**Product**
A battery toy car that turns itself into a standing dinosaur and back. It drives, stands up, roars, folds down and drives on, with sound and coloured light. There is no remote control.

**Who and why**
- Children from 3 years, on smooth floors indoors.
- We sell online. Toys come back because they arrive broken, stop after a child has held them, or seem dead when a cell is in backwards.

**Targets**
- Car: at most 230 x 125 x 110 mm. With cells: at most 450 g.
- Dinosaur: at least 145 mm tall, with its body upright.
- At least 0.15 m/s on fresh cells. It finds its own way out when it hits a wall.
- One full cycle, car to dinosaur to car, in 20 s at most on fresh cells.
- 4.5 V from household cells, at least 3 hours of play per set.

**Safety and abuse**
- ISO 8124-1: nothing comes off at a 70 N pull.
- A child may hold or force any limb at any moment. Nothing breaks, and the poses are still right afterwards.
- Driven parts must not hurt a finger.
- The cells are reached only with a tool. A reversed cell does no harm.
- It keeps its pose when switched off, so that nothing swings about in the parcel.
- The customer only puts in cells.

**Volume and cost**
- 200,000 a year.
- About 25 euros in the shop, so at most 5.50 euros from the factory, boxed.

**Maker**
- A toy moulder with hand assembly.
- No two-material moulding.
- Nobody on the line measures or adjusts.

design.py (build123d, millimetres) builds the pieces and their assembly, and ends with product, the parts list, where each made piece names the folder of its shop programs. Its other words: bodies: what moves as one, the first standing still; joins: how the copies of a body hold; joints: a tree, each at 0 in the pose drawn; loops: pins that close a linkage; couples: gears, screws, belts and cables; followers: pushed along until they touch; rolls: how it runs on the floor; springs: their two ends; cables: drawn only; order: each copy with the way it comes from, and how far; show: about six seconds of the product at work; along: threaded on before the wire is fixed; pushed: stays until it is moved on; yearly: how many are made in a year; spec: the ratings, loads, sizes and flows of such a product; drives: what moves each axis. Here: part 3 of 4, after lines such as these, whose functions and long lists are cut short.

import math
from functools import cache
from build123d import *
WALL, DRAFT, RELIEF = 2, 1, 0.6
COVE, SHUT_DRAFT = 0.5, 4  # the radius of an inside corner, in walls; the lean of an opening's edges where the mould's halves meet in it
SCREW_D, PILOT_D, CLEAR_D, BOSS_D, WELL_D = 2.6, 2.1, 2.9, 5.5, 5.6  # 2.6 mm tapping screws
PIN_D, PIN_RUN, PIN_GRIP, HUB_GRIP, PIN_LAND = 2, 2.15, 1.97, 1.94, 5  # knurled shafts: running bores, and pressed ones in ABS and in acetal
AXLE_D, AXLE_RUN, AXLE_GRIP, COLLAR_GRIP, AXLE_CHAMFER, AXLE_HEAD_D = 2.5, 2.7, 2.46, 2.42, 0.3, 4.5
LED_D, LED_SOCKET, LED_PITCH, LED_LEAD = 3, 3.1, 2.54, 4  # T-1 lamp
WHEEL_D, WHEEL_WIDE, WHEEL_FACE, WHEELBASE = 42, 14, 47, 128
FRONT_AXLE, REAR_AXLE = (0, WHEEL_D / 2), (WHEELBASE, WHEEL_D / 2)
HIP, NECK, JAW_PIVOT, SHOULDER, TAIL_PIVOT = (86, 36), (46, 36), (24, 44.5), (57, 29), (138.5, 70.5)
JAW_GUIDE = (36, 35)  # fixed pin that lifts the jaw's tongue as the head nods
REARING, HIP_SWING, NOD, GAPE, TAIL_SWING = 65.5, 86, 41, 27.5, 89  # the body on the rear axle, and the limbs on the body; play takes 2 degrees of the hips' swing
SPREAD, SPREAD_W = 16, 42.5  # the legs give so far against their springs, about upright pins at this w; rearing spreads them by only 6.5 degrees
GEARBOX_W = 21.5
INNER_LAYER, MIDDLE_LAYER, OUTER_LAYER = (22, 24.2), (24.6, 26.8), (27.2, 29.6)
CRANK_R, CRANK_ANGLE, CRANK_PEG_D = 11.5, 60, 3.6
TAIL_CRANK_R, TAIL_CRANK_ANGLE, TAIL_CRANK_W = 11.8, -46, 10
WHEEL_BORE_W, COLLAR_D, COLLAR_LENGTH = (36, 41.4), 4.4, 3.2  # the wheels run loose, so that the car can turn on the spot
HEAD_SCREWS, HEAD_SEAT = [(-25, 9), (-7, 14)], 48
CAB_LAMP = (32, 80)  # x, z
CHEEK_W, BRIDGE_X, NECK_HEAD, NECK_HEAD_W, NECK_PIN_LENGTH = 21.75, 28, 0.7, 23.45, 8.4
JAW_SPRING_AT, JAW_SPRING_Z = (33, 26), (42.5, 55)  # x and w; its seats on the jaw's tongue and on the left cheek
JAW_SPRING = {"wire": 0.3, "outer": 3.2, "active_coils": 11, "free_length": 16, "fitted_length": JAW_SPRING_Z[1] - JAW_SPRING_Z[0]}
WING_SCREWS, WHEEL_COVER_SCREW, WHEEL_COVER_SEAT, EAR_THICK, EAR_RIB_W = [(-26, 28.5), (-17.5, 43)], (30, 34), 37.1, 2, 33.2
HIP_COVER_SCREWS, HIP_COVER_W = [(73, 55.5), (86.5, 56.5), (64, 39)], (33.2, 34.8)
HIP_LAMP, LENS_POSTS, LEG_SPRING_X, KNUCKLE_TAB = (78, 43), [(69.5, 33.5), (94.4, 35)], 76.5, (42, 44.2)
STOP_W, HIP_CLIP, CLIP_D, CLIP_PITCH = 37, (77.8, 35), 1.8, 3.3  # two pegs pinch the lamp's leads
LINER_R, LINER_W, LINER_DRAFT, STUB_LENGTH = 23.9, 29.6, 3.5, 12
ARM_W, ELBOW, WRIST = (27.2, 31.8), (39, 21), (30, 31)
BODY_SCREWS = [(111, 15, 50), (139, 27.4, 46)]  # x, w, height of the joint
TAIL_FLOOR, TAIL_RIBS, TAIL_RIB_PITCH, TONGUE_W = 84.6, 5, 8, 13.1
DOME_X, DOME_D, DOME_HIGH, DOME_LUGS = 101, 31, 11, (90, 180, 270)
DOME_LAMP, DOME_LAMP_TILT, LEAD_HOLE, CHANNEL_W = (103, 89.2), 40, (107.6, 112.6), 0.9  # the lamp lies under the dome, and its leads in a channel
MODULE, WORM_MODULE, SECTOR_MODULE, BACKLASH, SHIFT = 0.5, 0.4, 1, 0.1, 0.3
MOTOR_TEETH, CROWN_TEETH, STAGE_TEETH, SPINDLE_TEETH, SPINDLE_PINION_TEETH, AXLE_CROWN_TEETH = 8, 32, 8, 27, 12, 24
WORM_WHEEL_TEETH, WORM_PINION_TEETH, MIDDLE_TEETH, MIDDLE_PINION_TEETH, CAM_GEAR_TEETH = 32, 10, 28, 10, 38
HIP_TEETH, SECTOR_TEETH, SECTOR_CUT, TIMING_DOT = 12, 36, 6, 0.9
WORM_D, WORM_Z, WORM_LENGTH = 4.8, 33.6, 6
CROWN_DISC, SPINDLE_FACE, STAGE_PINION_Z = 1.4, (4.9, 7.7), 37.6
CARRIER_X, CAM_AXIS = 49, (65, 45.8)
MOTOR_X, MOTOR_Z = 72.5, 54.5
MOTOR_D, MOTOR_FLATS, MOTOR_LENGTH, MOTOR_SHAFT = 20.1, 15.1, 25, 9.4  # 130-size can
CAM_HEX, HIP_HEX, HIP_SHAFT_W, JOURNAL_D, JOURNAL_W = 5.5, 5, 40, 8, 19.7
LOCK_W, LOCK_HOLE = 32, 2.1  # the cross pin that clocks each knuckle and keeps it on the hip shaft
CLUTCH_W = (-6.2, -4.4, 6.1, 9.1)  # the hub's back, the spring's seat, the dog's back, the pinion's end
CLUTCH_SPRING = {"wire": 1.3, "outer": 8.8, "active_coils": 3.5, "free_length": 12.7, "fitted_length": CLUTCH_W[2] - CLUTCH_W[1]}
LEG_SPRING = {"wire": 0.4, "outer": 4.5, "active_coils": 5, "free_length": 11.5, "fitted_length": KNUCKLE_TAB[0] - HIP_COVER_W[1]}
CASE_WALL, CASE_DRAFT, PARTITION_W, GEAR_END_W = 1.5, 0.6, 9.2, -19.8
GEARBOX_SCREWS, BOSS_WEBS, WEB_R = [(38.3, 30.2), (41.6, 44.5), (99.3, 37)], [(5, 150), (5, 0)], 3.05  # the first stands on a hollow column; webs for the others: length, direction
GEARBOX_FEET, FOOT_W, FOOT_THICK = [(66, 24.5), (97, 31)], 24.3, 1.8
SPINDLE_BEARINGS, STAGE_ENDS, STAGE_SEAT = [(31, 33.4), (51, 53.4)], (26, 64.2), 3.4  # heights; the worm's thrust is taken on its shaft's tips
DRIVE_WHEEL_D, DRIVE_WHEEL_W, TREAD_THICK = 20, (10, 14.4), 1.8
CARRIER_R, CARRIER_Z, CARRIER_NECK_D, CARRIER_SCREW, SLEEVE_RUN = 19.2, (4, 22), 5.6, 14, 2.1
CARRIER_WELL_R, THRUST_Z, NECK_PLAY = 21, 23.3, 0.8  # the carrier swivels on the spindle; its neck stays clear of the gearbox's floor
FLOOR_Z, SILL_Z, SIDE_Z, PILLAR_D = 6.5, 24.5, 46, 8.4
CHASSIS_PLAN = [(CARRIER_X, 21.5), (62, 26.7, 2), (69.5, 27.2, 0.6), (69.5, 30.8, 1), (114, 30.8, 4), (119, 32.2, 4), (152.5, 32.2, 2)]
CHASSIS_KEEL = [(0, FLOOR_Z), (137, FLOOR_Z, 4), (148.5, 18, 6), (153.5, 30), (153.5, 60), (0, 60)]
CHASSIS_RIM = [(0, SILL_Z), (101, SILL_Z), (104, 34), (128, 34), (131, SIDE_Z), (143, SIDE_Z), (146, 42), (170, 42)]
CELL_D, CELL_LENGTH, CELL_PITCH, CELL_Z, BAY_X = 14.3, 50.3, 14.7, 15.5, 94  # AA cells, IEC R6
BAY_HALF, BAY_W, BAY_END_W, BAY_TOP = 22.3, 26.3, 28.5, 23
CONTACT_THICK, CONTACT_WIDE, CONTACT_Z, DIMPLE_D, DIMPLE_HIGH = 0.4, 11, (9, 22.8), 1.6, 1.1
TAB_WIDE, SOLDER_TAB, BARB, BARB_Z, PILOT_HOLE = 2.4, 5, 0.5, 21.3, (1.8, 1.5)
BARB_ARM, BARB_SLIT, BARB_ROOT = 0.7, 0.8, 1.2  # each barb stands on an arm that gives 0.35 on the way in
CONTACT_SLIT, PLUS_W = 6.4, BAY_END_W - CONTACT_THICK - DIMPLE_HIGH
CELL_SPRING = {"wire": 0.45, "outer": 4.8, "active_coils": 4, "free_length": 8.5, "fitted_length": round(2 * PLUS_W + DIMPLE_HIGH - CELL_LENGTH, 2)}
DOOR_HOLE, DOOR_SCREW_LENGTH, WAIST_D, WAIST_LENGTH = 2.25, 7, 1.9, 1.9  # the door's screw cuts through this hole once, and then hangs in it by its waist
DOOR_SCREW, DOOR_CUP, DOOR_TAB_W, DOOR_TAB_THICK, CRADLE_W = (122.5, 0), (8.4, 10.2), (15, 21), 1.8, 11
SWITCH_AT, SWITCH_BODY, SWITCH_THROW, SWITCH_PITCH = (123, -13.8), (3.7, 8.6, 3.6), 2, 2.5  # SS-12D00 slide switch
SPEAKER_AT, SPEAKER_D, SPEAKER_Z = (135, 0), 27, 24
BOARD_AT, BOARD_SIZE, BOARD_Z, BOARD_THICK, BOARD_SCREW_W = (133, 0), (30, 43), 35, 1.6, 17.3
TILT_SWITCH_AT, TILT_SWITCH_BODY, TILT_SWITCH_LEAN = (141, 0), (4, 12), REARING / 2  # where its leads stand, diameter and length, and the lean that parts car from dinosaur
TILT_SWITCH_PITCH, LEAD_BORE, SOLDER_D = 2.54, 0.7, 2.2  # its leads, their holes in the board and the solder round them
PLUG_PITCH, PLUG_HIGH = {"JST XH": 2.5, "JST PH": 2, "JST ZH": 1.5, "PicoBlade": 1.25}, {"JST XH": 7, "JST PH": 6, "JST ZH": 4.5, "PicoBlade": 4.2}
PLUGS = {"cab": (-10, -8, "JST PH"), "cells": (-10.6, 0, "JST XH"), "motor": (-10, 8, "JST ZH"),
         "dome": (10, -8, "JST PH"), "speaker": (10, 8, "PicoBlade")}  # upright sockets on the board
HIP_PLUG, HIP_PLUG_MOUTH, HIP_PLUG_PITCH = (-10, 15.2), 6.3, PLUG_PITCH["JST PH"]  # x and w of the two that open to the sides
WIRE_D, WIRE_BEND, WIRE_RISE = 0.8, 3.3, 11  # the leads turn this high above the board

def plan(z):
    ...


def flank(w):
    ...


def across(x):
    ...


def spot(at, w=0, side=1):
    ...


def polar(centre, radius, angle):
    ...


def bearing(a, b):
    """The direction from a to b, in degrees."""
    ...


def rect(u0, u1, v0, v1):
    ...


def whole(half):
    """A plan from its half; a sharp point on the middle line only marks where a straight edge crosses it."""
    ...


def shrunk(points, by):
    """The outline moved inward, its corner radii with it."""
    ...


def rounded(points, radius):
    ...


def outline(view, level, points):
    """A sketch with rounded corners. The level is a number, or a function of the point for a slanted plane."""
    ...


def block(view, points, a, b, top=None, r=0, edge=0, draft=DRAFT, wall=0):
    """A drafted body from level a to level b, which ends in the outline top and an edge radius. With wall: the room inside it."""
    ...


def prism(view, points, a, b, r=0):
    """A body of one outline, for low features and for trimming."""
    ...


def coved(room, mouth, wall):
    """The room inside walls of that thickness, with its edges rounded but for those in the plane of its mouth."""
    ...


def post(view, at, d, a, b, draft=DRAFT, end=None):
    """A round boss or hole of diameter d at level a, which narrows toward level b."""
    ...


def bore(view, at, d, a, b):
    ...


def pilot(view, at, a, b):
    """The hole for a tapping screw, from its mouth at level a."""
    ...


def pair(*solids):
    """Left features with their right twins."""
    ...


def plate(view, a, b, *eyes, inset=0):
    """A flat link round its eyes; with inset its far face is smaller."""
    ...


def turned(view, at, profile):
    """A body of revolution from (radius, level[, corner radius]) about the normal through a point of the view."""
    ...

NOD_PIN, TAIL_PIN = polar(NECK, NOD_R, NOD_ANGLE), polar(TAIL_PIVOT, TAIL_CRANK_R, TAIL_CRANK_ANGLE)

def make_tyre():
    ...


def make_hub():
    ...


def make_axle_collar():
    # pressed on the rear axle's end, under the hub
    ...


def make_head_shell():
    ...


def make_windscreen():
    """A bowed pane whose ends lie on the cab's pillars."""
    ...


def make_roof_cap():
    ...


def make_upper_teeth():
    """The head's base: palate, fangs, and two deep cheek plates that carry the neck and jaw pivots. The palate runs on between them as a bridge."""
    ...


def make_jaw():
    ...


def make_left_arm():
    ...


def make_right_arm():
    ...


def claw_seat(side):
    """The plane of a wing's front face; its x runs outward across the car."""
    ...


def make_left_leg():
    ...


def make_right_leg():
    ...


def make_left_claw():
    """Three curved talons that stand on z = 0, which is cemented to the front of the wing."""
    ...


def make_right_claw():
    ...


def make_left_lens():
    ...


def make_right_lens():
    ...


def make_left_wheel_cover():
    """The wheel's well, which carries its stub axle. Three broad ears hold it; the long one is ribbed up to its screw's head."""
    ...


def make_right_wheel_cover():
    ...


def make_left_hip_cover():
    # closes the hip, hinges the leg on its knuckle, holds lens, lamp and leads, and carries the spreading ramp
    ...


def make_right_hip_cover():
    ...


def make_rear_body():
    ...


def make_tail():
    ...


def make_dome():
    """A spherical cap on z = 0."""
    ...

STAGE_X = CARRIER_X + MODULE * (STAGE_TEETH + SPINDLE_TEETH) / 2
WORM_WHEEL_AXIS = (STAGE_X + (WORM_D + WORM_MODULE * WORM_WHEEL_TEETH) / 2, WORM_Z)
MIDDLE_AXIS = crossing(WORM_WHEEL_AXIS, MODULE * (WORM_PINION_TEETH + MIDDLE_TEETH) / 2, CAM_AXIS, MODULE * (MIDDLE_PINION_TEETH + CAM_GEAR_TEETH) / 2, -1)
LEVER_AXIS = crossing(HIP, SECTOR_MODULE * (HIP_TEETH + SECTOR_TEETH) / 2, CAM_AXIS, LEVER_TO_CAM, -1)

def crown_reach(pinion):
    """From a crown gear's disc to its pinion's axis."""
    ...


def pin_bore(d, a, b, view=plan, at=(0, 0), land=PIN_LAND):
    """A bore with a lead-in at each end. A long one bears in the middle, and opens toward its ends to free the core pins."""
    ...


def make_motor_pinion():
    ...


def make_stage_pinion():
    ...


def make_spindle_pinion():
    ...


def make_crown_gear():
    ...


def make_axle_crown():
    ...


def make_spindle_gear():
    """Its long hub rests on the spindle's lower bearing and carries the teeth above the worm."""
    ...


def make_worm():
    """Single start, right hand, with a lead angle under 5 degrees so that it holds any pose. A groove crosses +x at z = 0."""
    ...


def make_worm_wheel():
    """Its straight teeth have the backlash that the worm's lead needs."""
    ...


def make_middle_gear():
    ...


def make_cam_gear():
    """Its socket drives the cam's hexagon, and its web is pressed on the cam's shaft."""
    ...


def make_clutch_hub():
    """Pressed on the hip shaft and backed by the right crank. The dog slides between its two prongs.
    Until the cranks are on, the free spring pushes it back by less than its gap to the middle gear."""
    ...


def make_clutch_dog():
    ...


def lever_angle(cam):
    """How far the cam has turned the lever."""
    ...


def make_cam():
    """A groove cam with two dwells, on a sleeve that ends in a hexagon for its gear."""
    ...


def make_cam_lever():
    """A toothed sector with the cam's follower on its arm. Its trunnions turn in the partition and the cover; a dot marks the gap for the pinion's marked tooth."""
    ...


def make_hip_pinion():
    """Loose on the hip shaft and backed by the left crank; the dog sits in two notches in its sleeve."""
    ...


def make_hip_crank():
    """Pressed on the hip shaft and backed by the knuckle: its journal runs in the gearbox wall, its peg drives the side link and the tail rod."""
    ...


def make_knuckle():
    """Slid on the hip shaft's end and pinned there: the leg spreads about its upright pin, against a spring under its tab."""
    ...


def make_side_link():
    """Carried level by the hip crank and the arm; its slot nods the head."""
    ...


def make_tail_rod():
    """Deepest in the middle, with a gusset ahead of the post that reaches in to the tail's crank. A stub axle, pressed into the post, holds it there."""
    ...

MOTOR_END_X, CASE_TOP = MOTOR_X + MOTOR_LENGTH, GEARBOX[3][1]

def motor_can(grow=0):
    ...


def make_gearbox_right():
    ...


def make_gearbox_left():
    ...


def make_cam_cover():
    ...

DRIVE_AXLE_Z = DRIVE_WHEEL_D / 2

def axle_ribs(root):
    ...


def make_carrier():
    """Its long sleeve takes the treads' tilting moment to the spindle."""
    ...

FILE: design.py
def make_carrier_cap():
    low, split = CARRIER_Z[0], DRIVE_AXLE_Z
    keel = [(0, low + 1.3), (CARRIER_R - 1.7, low + 1.3, 1.5), (CARRIER_R - 1.4, split), (CARRIER_R, split), (CARRIER_R - 0.3, low, 2.8), (0, low)]
    windows = pair(block(plan, rect(-9.6, 9.6, DRIVE_WHEEL_W[0] - 0.2, DRIVE_WHEEL_W[1] + 0.5), low - 1, low + 1.6, r=1),
                   block(plan, rect(-5.9, 5.9, -5.8, -2), low - 1, low + 1.6, r=1))
    with BuildPart() as cap:
        add(turned(plan, (0, 0), keel))
        add([*axle_ribs(low + 1), *(post(plan, (x, 0), 8.4, low + 1, split - 1.2) for x in (CARRIER_SCREW, -CARRIER_SCREW))])
        add([bore(flank, (0, split), PIN_RUN, -12, 12), *windows[:3],
             *(turned(plan, (x, 0), [(0, low - 1), (WELL_D / 2, low - 1), (WELL_D / 2, split - 3.7), (CLEAR_D / 2, split - 3.7),
                                     (CLEAR_D / 2, split - 2.2), (BOSS_D / 2, split - 2.2), (BOSS_D / 2, split), (0, split)])
               for x in (CARRIER_SCREW, -CARRIER_SCREW))], mode=Mode.SUBTRACT)
    return cap.part


def make_drive_wheel():
    rim, wide = DRIVE_WHEEL_D / 2 - TREAD_THICK, DRIVE_WHEEL_W[1] - DRIVE_WHEEL_W[0]
    with BuildPart() as wheel:
        add(turned(plan, (0, 0), [(0, 0), (rim + 0.9, 0), (rim + 0.8, 1), (rim + 0.03, 1), (rim - 0.03, wide - 0.4), (rim - 0.3, wide),
                                  (rim - 1.3, wide), (rim - 1.4, 1.5), (2.5, 1.5), (2.4, wide), (0, wide)]))
        add(pin_bore(PIN_GRIP, 0, wide), mode=Mode.SUBTRACT)
    return wheel.part


def make_tread():
    r, wide = DRIVE_WHEEL_D / 2, DRIVE_WHEEL_W[1] - DRIVE_WHEEL_W[0]
    seat = r - TREAD_THICK - 0.2  # it is stretched onto the rim
    with BuildPart() as tread:
        add(turned(plan, (0, 0), [(seat, 1), (r, 1, 0.7), (r, wide - 0.2, 0.7), (seat, wide - 0.2)]))
    return tread.part


# ---------------------------------------------------------------- chassis and battery bay
CELL_X = [BAY_X + k * CELL_PITCH for k in (-1, 0, 1)]
CONTACTS = [(CELL_X[0], 1, 1), (BAY_X + CELL_PITCH / 2, 1, 2), (BAY_X - CELL_PITCH / 2, -1, 2), (CELL_X[2], -1, 1)]  # x, side (left is 1), cells
PLUS_SIDES, BAY_FLOOR = (1, -1, 1), FLOOR_Z + CASE_WALL


def contact_width(cells):
    return CONTACT_WIDE + (cells - 1) * CELL_PITCH


def contact_dimples(cells):
    return [CELL_PITCH * (k - (cells - 1) / 2) for k in range(cells)]


def cell_marks(x, side, a, b):
    """A cell's minus and plus, at the ends where they belong."""
    return [*pair(prism(plan, rect(x - 3, x + 3, 18.4, 19.6), a, b)), prism(plan, rect(x - 0.6, x + 0.6, -side * 16, -side * 22), a, b)]


def battery_room():
    """The bay, the door's seat, a slot for each contact, the slits in front of them, and the marks for plus and minus."""
    rooms = [block(plan, rect(BAY_X - BAY_HALF - 0.1, BAY_X + BAY_HALF + 0.1, -BAY_W - 0.1, BAY_W + 0.1), FLOOR_Z - 1, BAY_TOP,
                   r=1, edge=COVE * CASE_WALL, draft=CASE_DRAFT),
             prism(plan, rect(BAY_X - BAY_HALF - 0.2, BAY_X + BAY_HALF + 0.2, -BAY_END_W - 0.5, BAY_END_W + 0.5), FLOOR_Z - 1, FLOOR_Z + 1.5)]
    for x, side, cells in CONTACTS:
        half = contact_width(cells) / 2 + 0.3
        rooms.append(block(plan, rect(x - half, x + half, -side * (BAY_END_W - 0.87), -side * (BAY_END_W + 0.16)), FLOOR_Z + 1, BAY_TOP, draft=CASE_DRAFT))
    for x, side in zip(CELL_X, PLUS_SIDES):
        rooms += [block(plan, rect(x - CONTACT_SLIT / 2 - 0.1, x + CONTACT_SLIT / 2 + 0.1, -BAY_END_W + 0.2, BAY_END_W - 0.2), FLOOR_Z + 1, CELL_Z + 4, draft=CASE_DRAFT),
                  *cell_marks(x, side, BAY_TOP - 1, BAY_TOP + 0.3)]
    return rooms


def bay_openings():
    """Ledges for the contacts' barbs, slots for the two terminals' tabs, and notches for the door's tabs."""
    front, top = BAY_X - BAY_HALF, BAY_FLOOR + DOOR_TAB_THICK + 0.4
    window = lambda a, b, side, low: prism(plan, rect(a, b, -side * (BAY_END_W + 0.1), -side * (BAY_END_W - 0.8)), low, SILL_Z + 1)
    ledges = [window(*(x + hand * (contact_width(cells) / 2 + u) for u in (-0.1, BARB + 0.25)), side, BARB_Z - 0.1) for x, side, cells in CONTACTS for hand in (1, -1)]
    slots = [window(x - TAB_WIDE / 2 - 0.2, x + TAB_WIDE / 2 + 0.2, side, BAY_TOP - 1) for x, side, cells in CONTACTS if cells == 1]
    return ledges + slots + pair(prism(flank, [(front + 1, FLOOR_Z - 1), (front - 2.4, FLOOR_Z - 1), (front - 2.4, BAY_FLOOR + 0.1), (front - 1.9, top), (front + 1, top)],
                                       DOOR_TAB_W[0] - 0.2, DOOR_TAB_W[1] + 0.2))


def chassis_rooms():
    """The tub's room behind and above the battery bay, and the two pockets between the bay and the carrier's well, with their corners rounded."""
    front, rear, top = BAY_X - BAY_HALF - 1.8, BAY_X + BAY_HALF + 1.8, SIDE_Z + 1
    sides = lambda half: block(plan, shrunk(whole(half), CASE_WALL), top, FLOOR_Z - 3, draft=CASE_DRAFT)
    back = CHASSIS_PLAN[-1][0] - CASE_WALL
    profile = [(BAY_X, top), (BAY_X, SILL_Z), (rear - 0.2, SILL_Z, 1.4), (rear, BAY_FLOOR, 1), *shrunk(CHASSIS_KEEL, CASE_WALL)[1:3], (back - 0.2, 27.4, 4), (back, top)]
    behind = sides([(BAY_X - 4, CHASSIS_PLAN[-3][1]), *CHASSIS_PLAN[-3:-1], (170, CHASSIS_PLAN[-1][1])]) & prism(flank, profile, -40, 40)
    ahead = sides(CHASSIS_PLAN) & block(plan, rect(CARRIER_X, front, 0, 40), BAY_FLOOR, SILL_Z + 1, draft=-CASE_DRAFT)
    well = post(plan, (CARRIER_X, 0), 2 * CARRIER_WELL_R + 3.4, FLOOR_Z, top, CASE_DRAFT)
    return [coved(behind, plan(top), CASE_WALL), *pair(coved(ahead - well, plan(SILL_Z + 1), CASE_WALL))]


def make_chassis():
    centre, ring, inside = (CARRIER_X, 0), CARRIER_WELL_R, FLOOR_Z + CASE_WALL
    front, rear = BAY_X - BAY_HALF, BAY_X + BAY_HALF
    tub = lambda wall: block(plan, whole(CHASSIS_PLAN), SIDE_Z + 1, FLOOR_Z - 3, draft=CASE_DRAFT, wall=wall) & prism(flank, shrunk(CHASSIS_KEEL, wall), -40, 40)
    sx, sy = SWITCH_AT
    switch_seat = rect(sx - SWITCH_BODY[0] / 2, sx + SWITCH_BODY[0] / 2, sy - SWITCH_BODY[1] / 2, sy + SWITCH_BODY[1] / 2)
    with BuildPart() as chassis:
        add([tub(0), post(plan, centre, 2 * ring + 3.6, SILL_Z + 1, FLOOR_Z, CASE_DRAFT)])
        add(prism(flank, [*CHASSIS_RIM, (170, 70), (0, 70)], -40, 40), mode=Mode.SUBTRACT)
        add(chassis_rooms(), mode=Mode.SUBTRACT)
        # pillars for the rear body, bosses for gearbox, board and door, seats for speaker and switch, axle bearings
        add(pair(post(plan, BODY_SCREWS[0], PILLAR_D, BODY_SCREWS[0][2], BAY_TOP + 0.5, -DRAFT),
                 post(plan, BODY_SCREWS[1], PILLAR_D, BODY_SCREWS[1][2], FLOOR_Z, -CASE_DRAFT) & tub(CASE_WALL / 2),
                 *(post(plan, (x, FOOT_W), BOSS_D - 0.3, z, foot, -CASE_DRAFT) for (x, z), foot in zip(GEARBOX_FEET, (inside - 0.5, BAY_TOP + 0.5))),
                 post(plan, (BOARD_AT[0], BOARD_SCREW_W), BOSS_D, BOARD_Z, inside - 0.5, -CASE_DRAFT),
                 block(plan, rect(BOARD_AT[0] - 0.75, BOARD_AT[0] + 0.75, 11, BOARD_SCREW_W - 2), inside - 0.5, SPEAKER_Z + 2, draft=CASE_DRAFT),
                 post(flank, REAR_AXLE, 6.8, 31.2, WHEEL_BORE_W[0] - 0.2, 3)))
        on_sill = chassis.edges().filter_by(GeomType.CIRCLE).filter_by_position(Axis.Z, SILL_Z - 0.01, SILL_Z + 0.01)
        fillet([edge for edge in on_sill if edge.is_closed and edge.arc_center.X > front], COVE * CASE_WALL)
        add([block(plan, rect(146, 149.8, -0.75, 0.75), 16, SPEAKER_Z + 2, draft=CASE_DRAFT) & tub(CASE_WALL / 2),
             post(plan, DOOR_SCREW, DOOR_CUP[0] + 3.4, inside - 0.5, DOOR_CUP[1] + CASE_WALL),
             plate(plan, inside, DOOR_CUP[1] + 7.6, (*DOOR_SCREW, BOSS_D / 2), (rear + 1, 0, 2), inset=0.15),
             block(plan, shrunk(switch_seat, -1.6), inside - 0.5, inside + 3)])
        add([post(plan, centre, 2 * ring, FLOOR_Z - 1, SILL_Z + 2, -CASE_DRAFT), *battery_room(),
             bore(plan, SPEAKER_AT, SPEAKER_D + 0.2, SPEAKER_Z, SPEAKER_Z + 3), bore(flank, REAR_AXLE, AXLE_RUN, -40, 40),
             post(plan, DOOR_SCREW, DOOR_CUP[0] + 0.6, FLOOR_Z - 1, DOOR_CUP[1]), plate(plan, FLOOR_Z - 1, inside, (*DOOR_SCREW, 3.4), (rear - 2, 0, 3.4)),
             pilot(plan, DOOR_SCREW, DOOR_CUP[1], DOOR_CUP[1] + 6.2),
             block(plan, shrunk(switch_seat, -0.06), inside, inside + 4, draft=-DRAFT),
             prism(plan, rect(sx - 1, sx + 1, sy - 2.2, sy + 2.2), FLOOR_Z - 1, inside + 1),
             *(prism(plan, rect(129.2, 135.2, y - 0.8, y + 0.8), FLOOR_Z - 1, inside + 0.1, r=0.7) for y in (-7.2, -3.6, 0, 3.6, 7.2)),
             *bay_openings(),
             *pair(*(turned(plan, (x, w), [(0, FLOOR_Z - 1), (WELL_D / 2 + 0.015 * (z - FLOOR_Z) - 0.15, FLOOR_Z - 1), (WELL_D / 2 - 0.15, z - WALL),
                                           (CLEAR_D / 2, z - WALL), (CLEAR_D / 2, z + 1), (0, z + 1)]) for x, w, z in BODY_SCREWS),
                   *(pilot(plan, (x, FOOT_W), z, low) for (x, z), low in zip(GEARBOX_FEET, (inside + 3, BAY_TOP + 1))),
                   pilot(plan, (BOARD_AT[0], BOARD_SCREW_W), BOARD_Z, BOARD_Z - 6.2),
                   post(plan, (BOARD_AT[0], BOARD_SCREW_W), 3.2, FLOOR_Z - 1, BOARD_Z - 7.6, CASE_DRAFT))], mode=Mode.SUBTRACT)
        add(pair(block(plan, rect(front - 0.5, rear + 0.5, CRADLE_W - 0.75, CRADLE_W + 0.75), BAY_TOP + 0.5, CELL_Z + 3.4)
                 - [bore(flank, (x, CELL_Z), CELL_D + 0.2, -30, 30) for x in CELL_X]))
    return chassis.part

def make_battery_door():
    """Hooked in at the front; its captive screw's head lies sunk in a cup at the rear."""
    front, rear, inside = BAY_X - BAY_HALF, BAY_X + BAY_HALF, BAY_FLOOR
    tab = [(front + 3.4, inside - 0.5), (front + 0.2, inside - 0.5), (front + 0.2, inside), (front - 3.6, inside),
           (front - 3.6, inside + 1.2), (front - 2, inside + DOOR_TAB_THICK), (front + 1.8, inside + DOOR_TAB_THICK)]
    with BuildPart() as door:
        extrude(outline(plan, FLOOR_Z, rounded(rect(front + 0.1, rear - 0.1, -BAY_END_W - 0.25, BAY_END_W + 0.25), 0.8)), CASE_WALL, dir=(0, 0, 1))
        add([plate(plan, FLOOR_Z, inside, (*DOOR_SCREW, 3.15), (rear - 2, 0, 3.15)),
             post(plan, DOOR_SCREW, DOOR_CUP[0], FLOOR_Z, DOOR_CUP[1]), *pair(prism(flank, tab, *DOOR_TAB_W)),
             *(block(plan, rect(x - 2.4, x + 2.4, -18, 18), inside - 0.2, DOOR_CUP[1], top=rect(x - 0.8, x + 0.8, -17.5, 17.5))
               for x in (BAY_X - CELL_PITCH / 2, BAY_X + CELL_PITCH / 2))])
        add([bore(plan, DOOR_SCREW, DOOR_HOLE, FLOOR_Z, DOOR_CUP[1]), post(plan, DOOR_SCREW, WELL_D, FLOOR_Z, DOOR_CUP[1] - CASE_WALL)], mode=Mode.SUBTRACT)
        # a picture of each cell on the outside, with its button, plus and minus
        for x, side in zip(CELL_X, PLUS_SIDES):
            add([prism(plan, rect(x - 6, x + 6, -23.5, 23.5), FLOOR_Z - 0.3, FLOOR_Z + 0.5, r=1),
                 prism(plan, rect(x - 2.7, x + 2.7, -side * 23, -side * 25.5), FLOOR_Z - 0.3, FLOOR_Z + 0.5)])
            add(cell_marks(x, side, FLOOR_Z - 1, FLOOR_Z), mode=Mode.SUBTRACT)
    return door.part


def contact_edge(cells):
    """One end of a contact from foot to top; its barb catches on a ledge under the bay's roof."""
    half, catch = contact_width(cells) / 2, BARB_Z - CONTACT_Z[0]
    return [(half, 0), (half, catch), (half + BARB, catch), (half - 0.1, CONTACT_Z[1] - CONTACT_Z[0])]


def contact_slits(cells):
    """The two ends of the slit that frees each barb's arm."""
    u = contact_width(cells) / 2 - BARB_ARM - BARB_SLIT / 2
    return [((hand * u, BARB_ROOT + BARB_SLIT / 2), (hand * u, CONTACT_Z[1] - CONTACT_Z[0] + BARB_SLIT)) for hand in (1, -1)]


def contact(cells):
    """A plate in the xy plane with a dimple for each cell, which meets its plus button or centres the spring for its minus end. A terminal has a solder tab."""
    edge = contact_edge(cells)
    high, centres = edge[-1][1], [(x, CELL_Z - CONTACT_Z[0]) for x in contact_dimples(cells)]
    dimples = lambda z: [post(plan, at, DIMPLE_D + 2 * DIMPLE_HIGH, z, z + DIMPLE_HIGH, end=DIMPLE_D) for at in centres]
    with BuildPart() as strip:
        with BuildSketch():
            Polygon(*edge, *[(-u, v) for u, v in reversed(edge)], align=None)
            if cells == 1:
                Polygon(*rect(-TAB_WIDE / 2, TAB_WIDE / 2, high, high + SOLDER_TAB), align=None)
            with Locations((centres[0][0], PILOT_HOLE[0])):
                Circle(PILOT_HOLE[1] / 2, mode=Mode.SUBTRACT)
            for root, mouth in contact_slits(cells):
                SlotArc(Edge.make_line(root, mouth), BARB_SLIT, mode=Mode.SUBTRACT)
        extrude(amount=CONTACT_THICK)
        add(dimples(CONTACT_THICK))
        add(dimples(0), mode=Mode.SUBTRACT)
    return strip.part


def make_terminal_contact():
    return contact(1)


def make_bridge_contact():
    return contact(2)


def make_board():
    with BuildPart() as board:
        with BuildSketch():
            Rectangle(*BOARD_SIZE)
            with Locations((0, BOARD_SCREW_W), (0, -BOARD_SCREW_W)):
                Circle(CLEAR_D / 2, mode=Mode.SUBTRACT)
            with Locations(*((TILT_SWITCH_AT[0] - BOARD_AT[0], s * TILT_SWITCH_PITCH / 2) for s in (1, -1))):
                Circle(LEAD_BORE / 2, mode=Mode.SUBTRACT)
        extrude(amount=BOARD_THICK)
    return board.part


# ---------------------------------------------------------------- shafts and springs
COLLAR_W = WHEEL_BORE_W[1] + 0.2
REAR_AXLE_W = COLLAR_W + COLLAR_LENGTH


def wire_profile(r, start, end, lead):
    return [(0, start), (r - lead, start), (r, start + lead), (r, end - lead), (r - lead, end), (0, end)]


REAR_AXLE_PROFILE = wire_profile(AXLE_D / 2, -REAR_AXLE_W, REAR_AXLE_W, AXLE_CHAMFER)


def make_rear_axle():
    with BuildPart() as axle:
        revolve(outline(flank, 0, REAR_AXLE_PROFILE), Axis.Z)
    return axle.part


def make_hip_shaft():
    """Drawn hexagon bar, cross-drilled for the two lock pins."""
    with BuildPart() as shaft:
        with BuildSketch():
            RegularPolygon(HIP_HEX / 2, 6, major_radius=False)
        extrude(amount=HIP_SHAFT_W, both=True)
        add([bore(flank, (0, w), LOCK_HOLE, -HIP_HEX, HIP_HEX) for w in (LOCK_W, -LOCK_W)], mode=Mode.SUBTRACT)
    return shaft.part


def headed_profile(head, length):
    r = AXLE_HEAD_D / 2
    return [(0, -head), (r - 0.2, -head), (r, 0.2 - head), (r, 0), (AXLE_D / 2, 0), *wire_profile(AXLE_D / 2, 0, length, AXLE_CHAMFER)[3:]]


STUB_PROFILE, NECK_PIN_PROFILE = headed_profile(1, STUB_LENGTH), headed_profile(NECK_HEAD, NECK_PIN_LENGTH)


def make_stub_axle():
    with BuildPart() as stub:
        revolve(outline(flank, 0, STUB_PROFILE), Axis.Z)
    return stub.part


def make_neck_pin():
    with BuildPart() as pin:
        revolve(outline(flank, 0, NECK_PIN_PROFILE), Axis.Z)
    return pin.part


SHAFTS = {  # length, and from where to where each is knurled; all shafts are drawn smooth
    "Lock pin": (10, [(0.4, 2.4)]),
    "Spread pin": (17, [(5.5, 11.5)]),
    "Spindle": (38, [(0.5, 4.5), (20, 24.5)]),
    "Gear pin": (30, [(23.5, 29.5)]),
    "Drive axle": (28, [(0.5, 4), (18, 22), (24, 27.5)]),
    "Tail pin": (34, [(27, 30)]),
    "Stage shaft": (38, [(4.5, 15.5), (28.5, 34)]),
    "Cam pin": (43, [(2, 4), (25, 35)]),
    "Jaw pin": (53, [(2.5, 11)]),
}
PIN_LENGTHS = {name: length for name, (length, _) in SHAFTS.items()}


def shaft_profile(name):
    return wire_profile(PIN_D / 2, 0, PIN_LENGTHS[name], 0.2)


def knurled_shaft(name):
    with BuildPart() as shaft:
        revolve(outline(flank, 0, shaft_profile(name)), Axis.Z)
    return shaft.part


def make_spread_pin():
    return knurled_shaft("Spread pin")


def make_spindle():
    return knurled_shaft("Spindle")


def make_gear_pin():
    return knurled_shaft("Gear pin")


def make_drive_axle():
    return knurled_shaft("Drive axle")


def make_tail_pin():
    return knurled_shaft("Tail pin")


def make_stage_shaft():
    return knurled_shaft("Stage shaft")


def make_cam_pin():
    return knurled_shaft("Cam pin")


def make_lock_pin():
    return knurled_shaft("Lock pin")


def make_jaw_pin():
    return knurled_shaft("Jaw pin")


def coil(spring):
    with BuildPart() as tube:
        with BuildSketch():
            Circle(spring["outer"] / 2)
            Circle(spring["outer"] / 2 - spring["wire"], mode=Mode.SUBTRACT)
        extrude(amount=spring["fitted_length"])
    return tube.part


def make_clutch_spring():
    return coil(CLUTCH_SPRING)


def make_leg_spring():
    return coil(LEG_SPRING)


def make_jaw_spring():
    return coil(JAW_SPRING)


def make_cell_spring():
    return coil(CELL_SPRING)


# ---------------------------------------------------------------- bought parts
def make_screw(length, waist=0):
    shank = [(SCREW_D / 2, -waist), (WAIST_D / 2, 0.2 - waist), (WAIST_D / 2, 0)] if waist else [(SCREW_D / 2, 0)]
    with BuildPart() as screw:
        revolve(outline(flank, 0, [(0, -length), (0.25, -length), (SCREW_D / 2, 2.08 - length), *shank, (2.47, 0), (2.47, 1.25), (1.65, 2.16), (0, 2.16)]), Axis.Z)
    return screw.part


def make_cell():
    with BuildPart() as cell:
        revolve(outline(flank, 0, [(0, 0), (CELL_D / 2 - 0.4, 0), (CELL_D / 2, 0.5), (CELL_D / 2, 48.6), (CELL_D / 2 - 0.4, 49.1),
                                   (2.55, 49.1), (2.55, CELL_LENGTH), (0, CELL_LENGTH)]), Axis.Z)
    return cell.part


def make_lamp():
    with BuildPart() as lamp:
        revolve(outline(flank, 0, [(0, 0), (1.9, 0), (1.9, 1), (LED_D / 2, 1), (LED_D / 2, 5.16, 1.4), (0, 5.16)]), Axis.Z)
        with Locations((-LED_PITCH / 2, 0), (LED_PITCH / 2, 0)):
            Box(0.5, 0.5, LED_LEAD, align=(Align.CENTER, Align.CENTER, Align.MAX))
    return lamp.part


def make_motor():
    with BuildPart() as motor:
        add(motor_can())
        add([prism(flank, rect(MOTOR_END_X - 3, MOTOR_END_X, MOTOR_Z - 4.25, MOTOR_Z + 4.25), -7, -MOTOR_FLATS / 2 - 1.4),
             *(prism(flank, rect(MOTOR_END_X - 2.5, MOTOR_END_X - 0.5, z - 0.15, z + 0.15), -8, -11) for z in (MOTOR_Z - 3.6, MOTOR_Z + 3.6))])
        add(bore(across, (0, MOTOR_Z), PIN_D + 0.06, 60, 110), mode=Mode.SUBTRACT)
    return motor.part


def make_motor_rotor():
    with BuildPart() as rotor:
        Cylinder(PIN_D / 2, 38, align=(Align.CENTER, Align.CENTER, Align.MIN))
    return rotor.part


def make_speaker():
    with BuildPart() as speaker:
        revolve(outline(flank, 0, [(0, 0.8), (SPEAKER_D / 2 - 1.2, 0.4), (SPEAKER_D / 2 - 1.2, 0), (SPEAKER_D / 2, 0),
                                   (SPEAKER_D / 2, 2), (8, 3), (8, 5), (0, 5)]), Axis.Z)
    return speaker.part


def make_switch():
    with BuildPart() as switch:
        Box(*SWITCH_BODY, align=(Align.CENTER, Align.CENTER, Align.MIN))
        Box(1.6, 1.5 + SWITCH_THROW, 1.5, align=(Align.CENTER, Align.CENTER, Align.MIN), mode=Mode.SUBTRACT)
        with Locations(*((0, y, SWITCH_BODY[2]) for y in (-SWITCH_PITCH, 0, SWITCH_PITCH))):
            Box(0.3, 0.7, 3, align=(Align.CENTER, Align.CENTER, Align.MIN))
    return switch.part


def make_switch_knob():
    with BuildPart() as knob:
        with Locations((0, 0, 1.45)):
            Box(1.5, 1.5, 5, align=(Align.CENTER, Align.CENTER, Align.MAX))
    return knob.part


def make_tilt_switch():
    """Its bent leads pass through the board, whose top is z = 0, and are drawn with their solder.
    They leave the can's upper, rear end, onto which the ball rolls only when the body rears."""
    (d, length), high, slope = TILT_SWITCH_BODY, 10, math.tan(math.radians(TILT_SWITCH_LEAN))
    lying = lambda level: Plane((0, 0, high), x_dir=(0, 1, 0), z_dir=spot(polar((0, 0), 1, 180 + TILT_SWITCH_LEAN))).offset(level)
    along = lambda x, up: (x, high + x * slope + up)
    foot, leads_w = -BOARD_THICK - 1, (-TILT_SWITCH_PITCH / 2, TILT_SWITCH_PITCH / 2)
    lead = [(-0.2, foot), (0.2, foot), along(0.2, 0.25), along(-3, 0.25), along(-3, -0.25), along(-0.2, -0.25)]
    with BuildPart() as switch:
        add([bore(lying, (0, 0), d, 2.5, 2.5 + length), *(prism(flank, lead, w - 0.2, w + 0.2) for w in leads_w),
             *(post(plan, (0, w), SOLDER_D, 0, 1, end=0.8) for w in leads_w)])
    return switch.part


# ---------------------------------------------------------------- places
SIDES = {"left": 1, "right": -1}
LAMP_W = HIP_COVER_W[1] + 2.5
SCREW_LENGTHS = {"Gearbox screw": 8, "Foot screw": 8, "Carrier screw": 8, "Body screw": 8, "Head screw": 8, "Board screw": 7,
                 "Wing screw": 8, "Wheel cover screw": 7, "Hip cover screw": 7}


def outward(at, w=0, side=1, turn=0):
    """A place on a cross axis, with the piece's z pointing out of that side of the car."""
    return Location(spot(at, w, side), (90 * side, 0, side * turn))


def inward(at, w, side=1):
    return Location(spot(at, w, side), (-90 * side, 0, 0))


def upright(x, y, z, turn=0):
    return Location((x, y, z), (0, 0, turn))


def hanging(x, y, z):
    return Location((x, y, z), (180, 0, 0))


def meshed(a, teeth_a, turn_a, b, teeth_b):
    """The turn that brings gear b into mesh with gear a."""
    way = bearing(a, b)
    return way + 180 - (180 - (way - turn_a) * teeth_a) / teeth_b


MIDDLE_TURN = meshed(CAM_AXIS, CAM_GEAR_TEETH, 0, MIDDLE_AXIS, MIDDLE_PINION_TEETH)
WORM_WHEEL_TURN = meshed(MIDDLE_AXIS, MIDDLE_TEETH, MIDDLE_TURN, WORM_WHEEL_AXIS, WORM_PINION_TEETH)
WORM_TURN = WORM_WHEEL_TEETH * (WORM_WHEEL_TURN - 180) % 360
SPINDLE_TURN = meshed((STAGE_X, 0), STAGE_TEETH, 0, (CARRIER_X, 0), SPINDLE_TEETH)
DRIVE_AXLE, SPINDLE_FOOT = (CARRIER_X, DRIVE_AXLE_Z), SPINDLE_BEARINGS[1][1] - PIN_LENGTHS["Spindle"]

if __name__ == "__main__":
    screws = {name: make_screw(length) for name, length in SCREW_LENGTHS.items()}
    tyre, hub, axle_collar, stub_axle, lamp, cell = make_tyre(), make_hub(), make_axle_collar(), make_stub_axle(), make_lamp(), make_cell()
    side_link, hip_crank, knuckle, leg_spring, cell_spring = make_side_link(), make_hip_crank(), make_knuckle(), make_leg_spring(), make_cell_spring()
    spread_pin, lock_pin, neck_pin, jaw_pin, gear_pin = make_spread_pin(), make_lock_pin(), make_neck_pin(), make_jaw_pin(), make_gear_pin()
    drive_wheel, tread, contacts = make_drive_wheel(), make_tread(), {1: make_terminal_contact(), 2: make_bridge_contact()}
    sides = list(SIDES.values())
    wheels = [outward(axle, WHEEL_FACE, s) for axle in (FRONT_AXLE, REAR_AXLE) for s in sides]
    seats = [(Location(Plane((x, -s * BAY_END_W, CONTACT_Z[0]), x_dir=(-s, 0, 0), z_dir=(0, s, 0))), cells) for x, s, cells in CONTACTS]
    lamps = [Location((CAB_LAMP[0] + 1, 0, CAB_LAMP[1]), (0, -90, 90)), *(outward(HIP_LAMP, LAMP_W, s) for s in sides),
             Location(spot(DOME_LAMP), (0, DOME_LAMP_TILT - 90, 90))]
    stubs = [*(inward(at, w, s) for at, w in ((FRONT_AXLE, COLLAR_W), (SHOULDER, ARM_W[1] - 1)) for s in sides), outward(TAIL_PIN, TAIL_CRANK_W - 0.1, -1)]
    centred = lambda at, name: outward(at, -PIN_LENGTHS[name] / 2)

    assembly = Compound(children=[
        Location() * make_chassis(),  # Chassis-1
        Location() * make_rear_body(),  # Rear body-1
        Location() * make_head_shell(),  # Head shell-1
        Location() * make_windscreen(),  # Windscreen-1
        Location() * make_roof_cap(),  # Roof cap-1
        Location() * make_upper_teeth(),  # Upper teeth-1
        Location() * make_jaw(),  # Jaw-1
        Location() * make_tail(),  # Tail-1
        upright(DOME_X, 0, TAIL_FLOOR) * make_dome(),  # Dome-1
        Location() * make_left_arm(),  # Left arm-1
        Location() * make_right_arm(),  # Right arm-1
        Location() * make_left_leg(),  # Left leg-1
        Location() * make_right_leg(),  # Right leg-1
        Location(claw_seat(1)) * make_left_claw(),  # Left claw-1
        Location(claw_seat(-1)) * make_right_claw(),  # Right claw-1
        Location() * make_left_lens(),  # Left lens-1
        Location() * make_right_lens(),  # Right lens-1
        Location() * make_left_wheel_cover(),  # Left wheel cover-1
        Location() * make_right_wheel_cover(),  # Right wheel cover-1
        Location() * make_left_hip_cover(),  # Left hip cover-1
        Location() * make_right_hip_cover(),  # Right hip cover-1
        *[place * tyre for place in wheels],  # Tyre
        *[place * hub for place in wheels],  # Hub
        *[place * stub_axle for place in stubs],  # Stub axle
        outward(REAR_AXLE) * make_rear_axle(),  # Rear axle-1
        *[outward(REAR_AXLE, COLLAR_W, s) * axle_collar for s in sides],  # Axle collar
        outward(HIP) * make_hip_shaft(),  # Hip shaft-1
        outward(HIP) * make_hip_pinion(),  # Hip pinion-1
        outward(HIP) * make_clutch_hub(),  # Clutch hub-1
        outward(HIP) * make_clutch_dog(),  # Clutch dog-1
        outward(HIP, CLUTCH_W[1]) * make_clutch_spring(),  # Clutch spring-1
        *[outward(HIP, 0, s, CRANK_ANGLE) * hip_crank for s in sides],  # Hip crank
        *[outward(HIP, 0, s) * knuckle for s in sides],  # Knuckle
        *[upright(HIP[0], -s * SPREAD_W, HIP[1] - PIN_LENGTHS["Spread pin"] / 2) * spread_pin for s in sides],  # Spread pin
        *[upright(HIP[0], -s * LOCK_W, HIP[1] - PIN_LENGTHS["Lock pin"] / 2) * lock_pin for s in sides],  # Lock pin
        *[outward((LEG_SPRING_X, HIP[1]), HIP_COVER_W[1], s) * leg_spring for s in sides],  # Leg spring
        *[Location((0, y, 0)) * side_link for y in (-MIDDLE_LAYER[0], MIDDLE_LAYER[1])],  # Side link
        Location() * make_tail_rod(),  # Tail rod-1
        *[inward(NECK, NECK_HEAD_W, s) * neck_pin for s in sides],  # Neck pin
        upright(JAW_SPRING_AT[0], -JAW_SPRING_AT[1], JAW_SPRING_Z[0]) * make_jaw_spring(),  # Jaw spring-1
        *[centred(at, "Jaw pin") * jaw_pin for at in (JAW_PIVOT, JAW_GUIDE)],  # Jaw pin
        centred(TAIL_PIVOT, "Tail pin") * make_tail_pin(),  # Tail pin-1
        Location() * make_gearbox_left(),  # Gearbox left-1
        Location() * make_gearbox_right(),  # Gearbox right-1
        Location() * make_cam_cover(),  # Cam cover-1
        Location() * make_motor(),  # Motor-1
        Location((MOTOR_X - MOTOR_SHAFT, 0, MOTOR_Z), (0, 90, 0)) * make_motor_rotor(),  # Motor rotor-1
        Location((STAGE_X + MODULE * CROWN_TEETH / 2 - 0.6, 0, MOTOR_Z), (0, 90, 180 / MOTOR_TEETH)) * make_motor_pinion(),  # Motor pinion-1
        upright(STAGE_X, 0, STAGE_ENDS[0] + 0.1) * make_stage_shaft(),  # Stage shaft-1
        hanging(STAGE_X, 0, MOTOR_Z + crown_reach(MOTOR_TEETH)) * make_crown_gear(),  # Crown gear-1
        upright(STAGE_X, 0, WORM_Z, WORM_TURN) * make_worm(),  # Worm-1
        upright(STAGE_X, 0, STAGE_PINION_Z) * make_stage_pinion(),  # Stage pinion-1
        outward(WORM_WHEEL_AXIS, turn=WORM_WHEEL_TURN) * make_worm_wheel(),  # Worm wheel-1
        outward(MIDDLE_AXIS, turn=MIDDLE_TURN) * make_middle_gear(),  # Middle gear-1
        *[outward(at, -GEARBOX_W) * gear_pin for at in (WORM_WHEEL_AXIS, MIDDLE_AXIS)],  # Gear pin
        outward(CAM_AXIS) * make_cam_gear(),  # Cam gear-1
        outward(CAM_AXIS) * make_cam(),  # Cam-1
        centred(CAM_AXIS, "Cam pin") * make_cam_pin(),  # Cam pin-1
        outward(LEVER_AXIS) * make_cam_lever(),  # Cam lever-1
        upright(CARRIER_X, 0, SPINDLE_FOOT) * make_spindle(),  # Spindle-1
        upright(CARRIER_X, 0, SPINDLE_BEARINGS[0][1] + 0.1, SPINDLE_TURN) * make_spindle_gear(),  # Spindle gear-1
        upright(CARRIER_X, 0, SPINDLE_FOOT - 0.1, 180 / SPINDLE_PINION_TEETH) * make_spindle_pinion(),  # Spindle pinion-1
        upright(CARRIER_X, 0, 0) * make_carrier(),  # Carrier-1
        upright(CARRIER_X, 0, 0) * make_carrier_cap(),  # Carrier cap-1
        centred(DRIVE_AXLE, "Drive axle") * make_drive_axle(),  # Drive axle-1
        inward(DRIVE_AXLE, crown_reach(SPINDLE_PINION_TEETH)) * make_axle_crown(),  # Axle crown-1
        *[outward(DRIVE_AXLE, DRIVE_WHEEL_W[0], s) * drive_wheel for s in sides],  # Drive wheel
        *[outward(DRIVE_AXLE, DRIVE_WHEEL_W[0], s) * tread for s in sides],  # Tread
        Location() * make_battery_door(),  # Battery door-1
        *[outward((x, CELL_Z), PLUS_W - CELL_LENGTH, s) * cell for x, s in zip(CELL_X, PLUS_SIDES)],  # Cell
        *[inward((x, CELL_Z), BAY_END_W - CONTACT_THICK, -s) * cell_spring for x, s in zip(CELL_X, PLUS_SIDES)],  # Cell spring
        *[place * contacts[cells] for place, cells in seats if cells == 1],  # Terminal contact
        *[place * contacts[cells] for place, cells in seats if cells == 2],  # Bridge contact
        upright(*SWITCH_AT, BAY_FLOOR) * make_switch(),  # Switch-1
        upright(SWITCH_AT[0], SWITCH_AT[1] - SWITCH_THROW / 2, BAY_FLOOR) * make_switch_knob(),  # Switch knob-1
        upright(*SPEAKER_AT, SPEAKER_Z) * make_speaker(),  # Speaker-1
        upright(*BOARD_AT, BOARD_Z) * make_board(),  # Board-1
        upright(*TILT_SWITCH_AT, BOARD_Z + BOARD_THICK) * make_tilt_switch(),  # Tilt switch-1
        *[place * lamp for place in lamps],  # Lamp
        *[outward(at, PARTITION_W + 0.8 + CASE_WALL) * screws["Gearbox screw"] for at in GEARBOX_SCREWS],  # Gearbox screw
        *[upright(x, -s * FOOT_W, z + FOOT_THICK) * screws["Foot screw"] for x, z in GEARBOX_FEET for s in sides],  # Foot screw
        *[hanging(CARRIER_X + s * CARRIER_SCREW, 0, DRIVE_AXLE_Z - 3.7) * screws["Carrier screw"] for s in sides],  # Carrier screw
        *[hanging(x, -s * w, z - WALL) * screws["Body screw"] for x, w, z in BODY_SCREWS for s in sides],  # Body screw
        *[hanging(x, -s * w, HEAD_SEAT - WALL) * screws["Head screw"] for x, w in HEAD_SCREWS for s in sides],  # Head screw
        *[upright(BOARD_AT[0], -s * BOARD_SCREW_W, BOARD_Z + BOARD_THICK) * screws["Board screw"] for s in sides],  # Board screw
        hanging(*DOOR_SCREW, DOOR_CUP[1] - CASE_WALL) * make_screw(DOOR_SCREW_LENGTH, WAIST_LENGTH),  # Door screw-1
        *[inward(at, WHEEL_COVER_SEAT - EAR_THICK, s) * screws["Wing screw"] for s in sides for at in WING_SCREWS],  # Wing screw
        *[inward(WHEEL_COVER_SCREW, WHEEL_COVER_SEAT - EAR_THICK, s) * screws["Wheel cover screw"] for s in sides],  # Wheel cover screw
        *[inward(at, HIP_COVER_W[0], s) * screws["Hip cover screw"] for s in sides for at in HIP_COVER_SCREWS],  # Hip cover screw
    ])

GREEN, GREY, BLACK, IVORY, SILVER, SMOKED = "#86c228 plastic", "#a3a8aa plastic", "#1d1d1d plastic", "#eeeadd plastic", "#e2e2e4 paint", "#5c5448 clear"
UP, DOWN, FRONT, BACK, LEFT, RIGHT = [0, 0, 1], [0, 0, -1], [-1, 0, 0], [1, 0, 0], [0, -1, 0], [0, 1, 0]
OUT, IN, NUMBER = {"left": LEFT, "right": RIGHT}, {"left": RIGHT, "right": LEFT}, {"left": 1, "right": 2}


def made(material, finish, *names, **words):
    return {name: {"folder": name.lower().replace(" ", "_"), "material": material, "finish": finish, **words} for name in names}


def handed(*names):
    return [f"{side.title()} {name}" for name in names for side in SIDES]


def copies(name, count, first=1):
    return [f"{name}-{k}" for k in range(first, first + count)]


def hinge(name, on, moves, at, axis=LEFT, **words):
    return {"name": name, "type": "hinge", "on": on, "moves": moves, "at": at, "axis": axis, **words}


def put(names, way=None, travel=20, **words):
    names = [names] if isinstance(names, str) else names
    return {"put": names, **({"from": way, "travel": travel} if way else {}), **words}


def group(name, *steps):
    return {"group": name, "steps": list(steps)}


def leg_copies(side):
    name, k = side.title(), NUMBER[side]
    return [f"{name} leg-1", f"{name} claw-1", f"{name} lens-1", f"{name} wheel cover-1", f"{name} hip cover-1", f"Lamp-{k + 1}", f"Stub axle-{k}",
            *copies("Wing screw", 2, 2 * k - 1), f"Wheel cover screw-{k}", *copies("Hip cover screw", 3, 3 * k - 2)]


def leg_order(side):
    name, k, out, into = side.title(), NUMBER[side], OUT[side], IN[side]
    return [group(f"{side} hip", put(f"{name} hip cover-1"), put(f"Lamp-{k + 1}", into), put(f"Leg spring-{k}", out),
                  put(f"Knuckle-{k}", out), put(f"Spread pin-{k}", UP, 35)),
            group(f"{side} foot", put(f"{name} wheel cover-1"), put(f"Tyre-{k}", out), put(f"Stub axle-{k}", out), put(f"Hub-{k}", out)),
            group(f"{side} leg", put(f"{name} leg-1"), put(f"{name} claw-1", list(claw_seat(SIDES[side]).z_dir)), put(f"{name} lens-1", into, 35),
                  put(f"@{side} hip", into, 35), put(copies("Hip cover screw", 3, 3 * k - 2), into),
                  put(f"@{side} foot", into, 35), put([*copies("Wing screw", 2, 2 * k - 1), f"Wheel cover screw-{k}"], into))]


def wire(colour, *corners):
    """A 28 AWG lead from corner to corner, each (body, x, y, z), bent round them."""
    spots = [Vector(*corner[1:]) for corner in corners]
    ways = [(b - a).normalized() for a, b in zip(spots, spots[1:])]
    stops = [(corners[0][0], spots[0], ways[0])]
    for (body, *_), spot, before, after in zip(corners[1:], spots[1:], ways, ways[1:]):
        reach = WIRE_BEND * math.tan(math.radians(before.get_angle(after)) / 2)
        stops += [(body, spot - before * reach, before), (body, spot + after * reach, after)]
    stops.append((corners[-1][0], spots[-1], ways[-1]))
    return {"d": WIRE_D, "finish": f"{colour} plastic", "through": [[body, list(at), list(way)] for body, at, way in stops]}


def plug(name, pin, rise=WIRE_RISE):
    """The way out of one pin of a socket on the board."""
    u, v, series = PLUGS[name]
    x, y, z = BOARD_AT[0] + u, BOARD_AT[1] + v + pin * PLUG_PITCH[series] / 2, BOARD_Z + BOARD_THICK
    return [("chassis", x, y, z + PLUG_HIGH[series]), ("chassis", x, y, z + rise)]


def leads(name, colour, route, apart, ends):
    """Two leads side by side from a socket to a part's two tags."""
    return [wire(shade, *plug(name, pin, WIRE_RISE + pin * apart[2] * 0.45), *((body, *(Vector(*at) + Vector(apart) * pin * 0.45)) for body, *at in route), *ends(pin))
            for pin, shade in ((-1, colour), (1, "black"))]


def hip_leads(side):
    """They pass under the knuckle, so that they slacken as the leg goes down, and are pinched between two pegs on their way up to the lamp."""
    s, leg, (x, z), (clip_x, clip_z) = SIDES[side], f"{side} leg", HIP_LAMP, HIP_CLIP
    plug_x, plug_z = BOARD_AT[0] + HIP_PLUG[0], BOARD_Z + BOARD_THICK + 2.4

    def route(pin):
        u, apart = plug_x + pin * HIP_PLUG_PITCH / 2, pin * 0.45
        return [("chassis", u, -s * (HIP_PLUG[1] + HIP_PLUG_MOUTH), plug_z), ("chassis", u, -s * 29.4, plug_z + apart), ("chassis", 106, -s * 29.4, 37.6 + apart),
                ("chassis", 97, -s * 30.4, 35 + apart), ("chassis", 92.5, -s * 30.6, 27.6 + apart), (leg, clip_x + apart, -s * 30.8, 27.6 + apart),
                (leg, clip_x + apart, -s * 30.8, clip_z + 2), (leg, x + pin * LED_PITCH / 2, -s * 30.4, z - 2), (leg, x + pin * LED_PITCH / 2, -s * (LAMP_W - LED_LEAD), z)]

    # The two sockets face opposite ways: the anode's pin is the front one on the left, and the rear one on the right
    return [wire(shade, *route(pin)) for pin, shade in ((-s, "blue"), (s, "black"))]


def dome_leads():
    """A loop under the deck lets the rear body lie beside the chassis while they are plugged in. They pass behind the tail's pin into its channel."""
    back = lambda reach: polar(DOME_LAMP, reach, -DOME_LAMP_TILT)
    loop = [("chassis", 131, -8, 54), ("chassis", 119, -3, 57), ("chassis", 121, 7, 59), ("chassis", 133, 4, 59)]
    channel = [("chassis", 138.5, 61), ("tail", 140.1, 68), ("tail", 140.1, 71.4), ("tail", 137.3, 75.9), ("tail", 123.6, 78.8), ("tail", 118.8, 82), ("tail", 111.6, 82)]
    return leads("dome", "green", loop, UP, lambda pin: [*((body, x, pin * 0.42, z) for body, x, z in channel),
                                                         *(("tail", *spot(back(reach), pin * LED_PITCH / 2, -1)) for reach in (LED_LEAD + 3, LED_LEAD))])


def rearing(cam, slack):
    """How far the body tilts about the rear axle while the front wheels stay on the floor."""
    hips = max(lever_angle(cam) * SECTOR_TEETH / HIP_TEETH + slack, 0)
    wheel = polar(HIP, math.dist(HIP, FRONT_AXLE), bearing(HIP, FRONT_AXLE) + hips)
    return bearing(wheel, REAR_AXLE) - 0.1 * hips / HIP_SWING  # the last term allows for the legs' spread


def stroke(start, end, seconds, slack, steps=14):
    cams = [start + (end - start) * (k + 1) / steps for k in range(steps)]
    return [{"move": {"worm": cam * CAM_RATIO, "rearing": rearing(cam, slack)}, "seconds": seconds / steps, "steady": True} for cam in cams]


def travel(cam):
    return cam * CAM_RATIO / TRAVEL_RATIO * math.pi * DRIVE_WHEEL_D / 360


MOTOR_NAME, SWITCH_NAME = "130-size DC motor 4.5 V, 0.9 mN m at 5700 rpm, with 100 nF across its tags", "SS-12D00 slide switch 0.5 A"
MOTOR_RATIO = CROWN_TEETH / MOTOR_TEETH  # motor to worm shaft; the next two run on from that shaft
CAM_RATIO = WORM_WHEEL_TEETH * MIDDLE_TEETH / WORM_PINION_TEETH * CAM_GEAR_TEETH / MIDDLE_PINION_TEETH
TRAVEL_RATIO = SPINDLE_TEETH / STAGE_TEETH * AXLE_CROWN_TEETH / SPINDLE_PINION_TEETH
TAG_Z, SWITCH_TAG_Z = CONTACT_Z[1] + SOLDER_TAB, BAY_FLOOR + SWITCH_BODY[2] + 3
MINUS_CONTACTS = {"Cell spring-1": "Bridge contact-2", "Cell spring-2": "Bridge contact-1", "Cell spring-3": "Terminal contact-2"}
ROAD_WHEELS = {f"{side} {end} wheel": k + first for end, first in (("front", 0), ("rear", 2)) for side, k in NUMBER.items()}

product = {
    "name": "Transforming dinosaur toy car",
    "yearly": 200000,
    "pieces": {
        **made("ABS", GREEN, "Head shell", "Rear body", *handed("leg", "wheel cover", "hip cover")),
        **made("ABS", GREY, "Roof cap", "Upper teeth", "Jaw", "Tail", "Hub", *handed("arm")),
        **made("ABS", SILVER, *handed("claw")),
        **made("PC", SMOKED, "Windscreen", "Dome", *handed("lens")),
        **made("ABS", BLACK, "Chassis", "Battery door", "Gearbox left", "Gearbox right", "Cam cover", "Carrier", "Carrier cap", "Drive wheel", "Side link", "Tyre"),
        **made("TPE", "black rubber", "Tread"),
        **made("acetal (POM)", BLACK, "Hip crank", "Knuckle", "Tail rod", "Axle collar"),
        **made("acetal (POM)", IVORY, "Motor pinion", "Crown gear", "Stage pinion", "Spindle gear", "Spindle pinion", "Axle crown",
               "Worm wheel", "Middle gear", "Cam gear", "Cam lever", "Hip pinion", "Clutch hub"),
        # What slides under load is nylon on acetal
        **made("PA6", IVORY, "Worm", "Cam", "Clutch dog"),
        **made("cold-heading steel C10C", "nickel", "Stub axle", "Neck pin", "Rear axle", *SHAFTS),
        **made("steel C45", "nickel", "Hip shaft"),
        **made("spring steel", "spring steel", "Clutch spring", "Leg spring", "Jaw spring"),
        **made("spring steel", "nickel", "Cell spring"),
        **made("brass C260", "nickel", "Terminal contact", "Bridge contact"),
        **made("FR4", "green plastic", "Board"),
        **{name: {"bought": f"TAPPING {SCREW_D}x{length}"} for name, length in SCREW_LENGTHS.items()},
        "Door screw": {"bought": f"captive tapping screw {SCREW_D} x {DOOR_SCREW_LENGTH}, waisted to {WAIST_D}", "finish": "nickel", "material": "steel", "grams": 0.4,
                       "threads": [{"male": True, "d": SCREW_D, "pitch": -0.9, "from": [0, 0, -WAIST_LENGTH], "to": [0, 0, -DOOR_SCREW_LENGTH]}]},
        "Cell": {"bought": "CELL AA", "grams": 23},
        "Lamp": {"bought": "LED 3 mm colour-changing 3 V 20 mA", "finish": "clear", "material": "epoxy", "grams": 0.15},
        "Motor": {"bought": MOTOR_NAME, "finish": "zinc steel", "material": "steel", "grams": 16},
        "Motor rotor": {"bought": MOTOR_NAME, "finish": "steel", "material": "steel", "grams": 0.9},
        "Speaker": {"bought": "speaker 27 mm 8 ohm 0.25 W", "finish": "zinc steel", "material": "steel", "grams": 5},
        "Switch": {"bought": SWITCH_NAME, "finish": "nickel", "material": "steel", "grams": 0.3},
        "Switch knob": {"bought": SWITCH_NAME, "finish": BLACK, "material": "acetal (POM)", "grams": 0.05},
        "Tilt switch": {"bought": "ball tilt switch 4 x 12 mm, closed with its leads down", "finish": "nickel", "material": "steel", "grams": 0.5},
    },
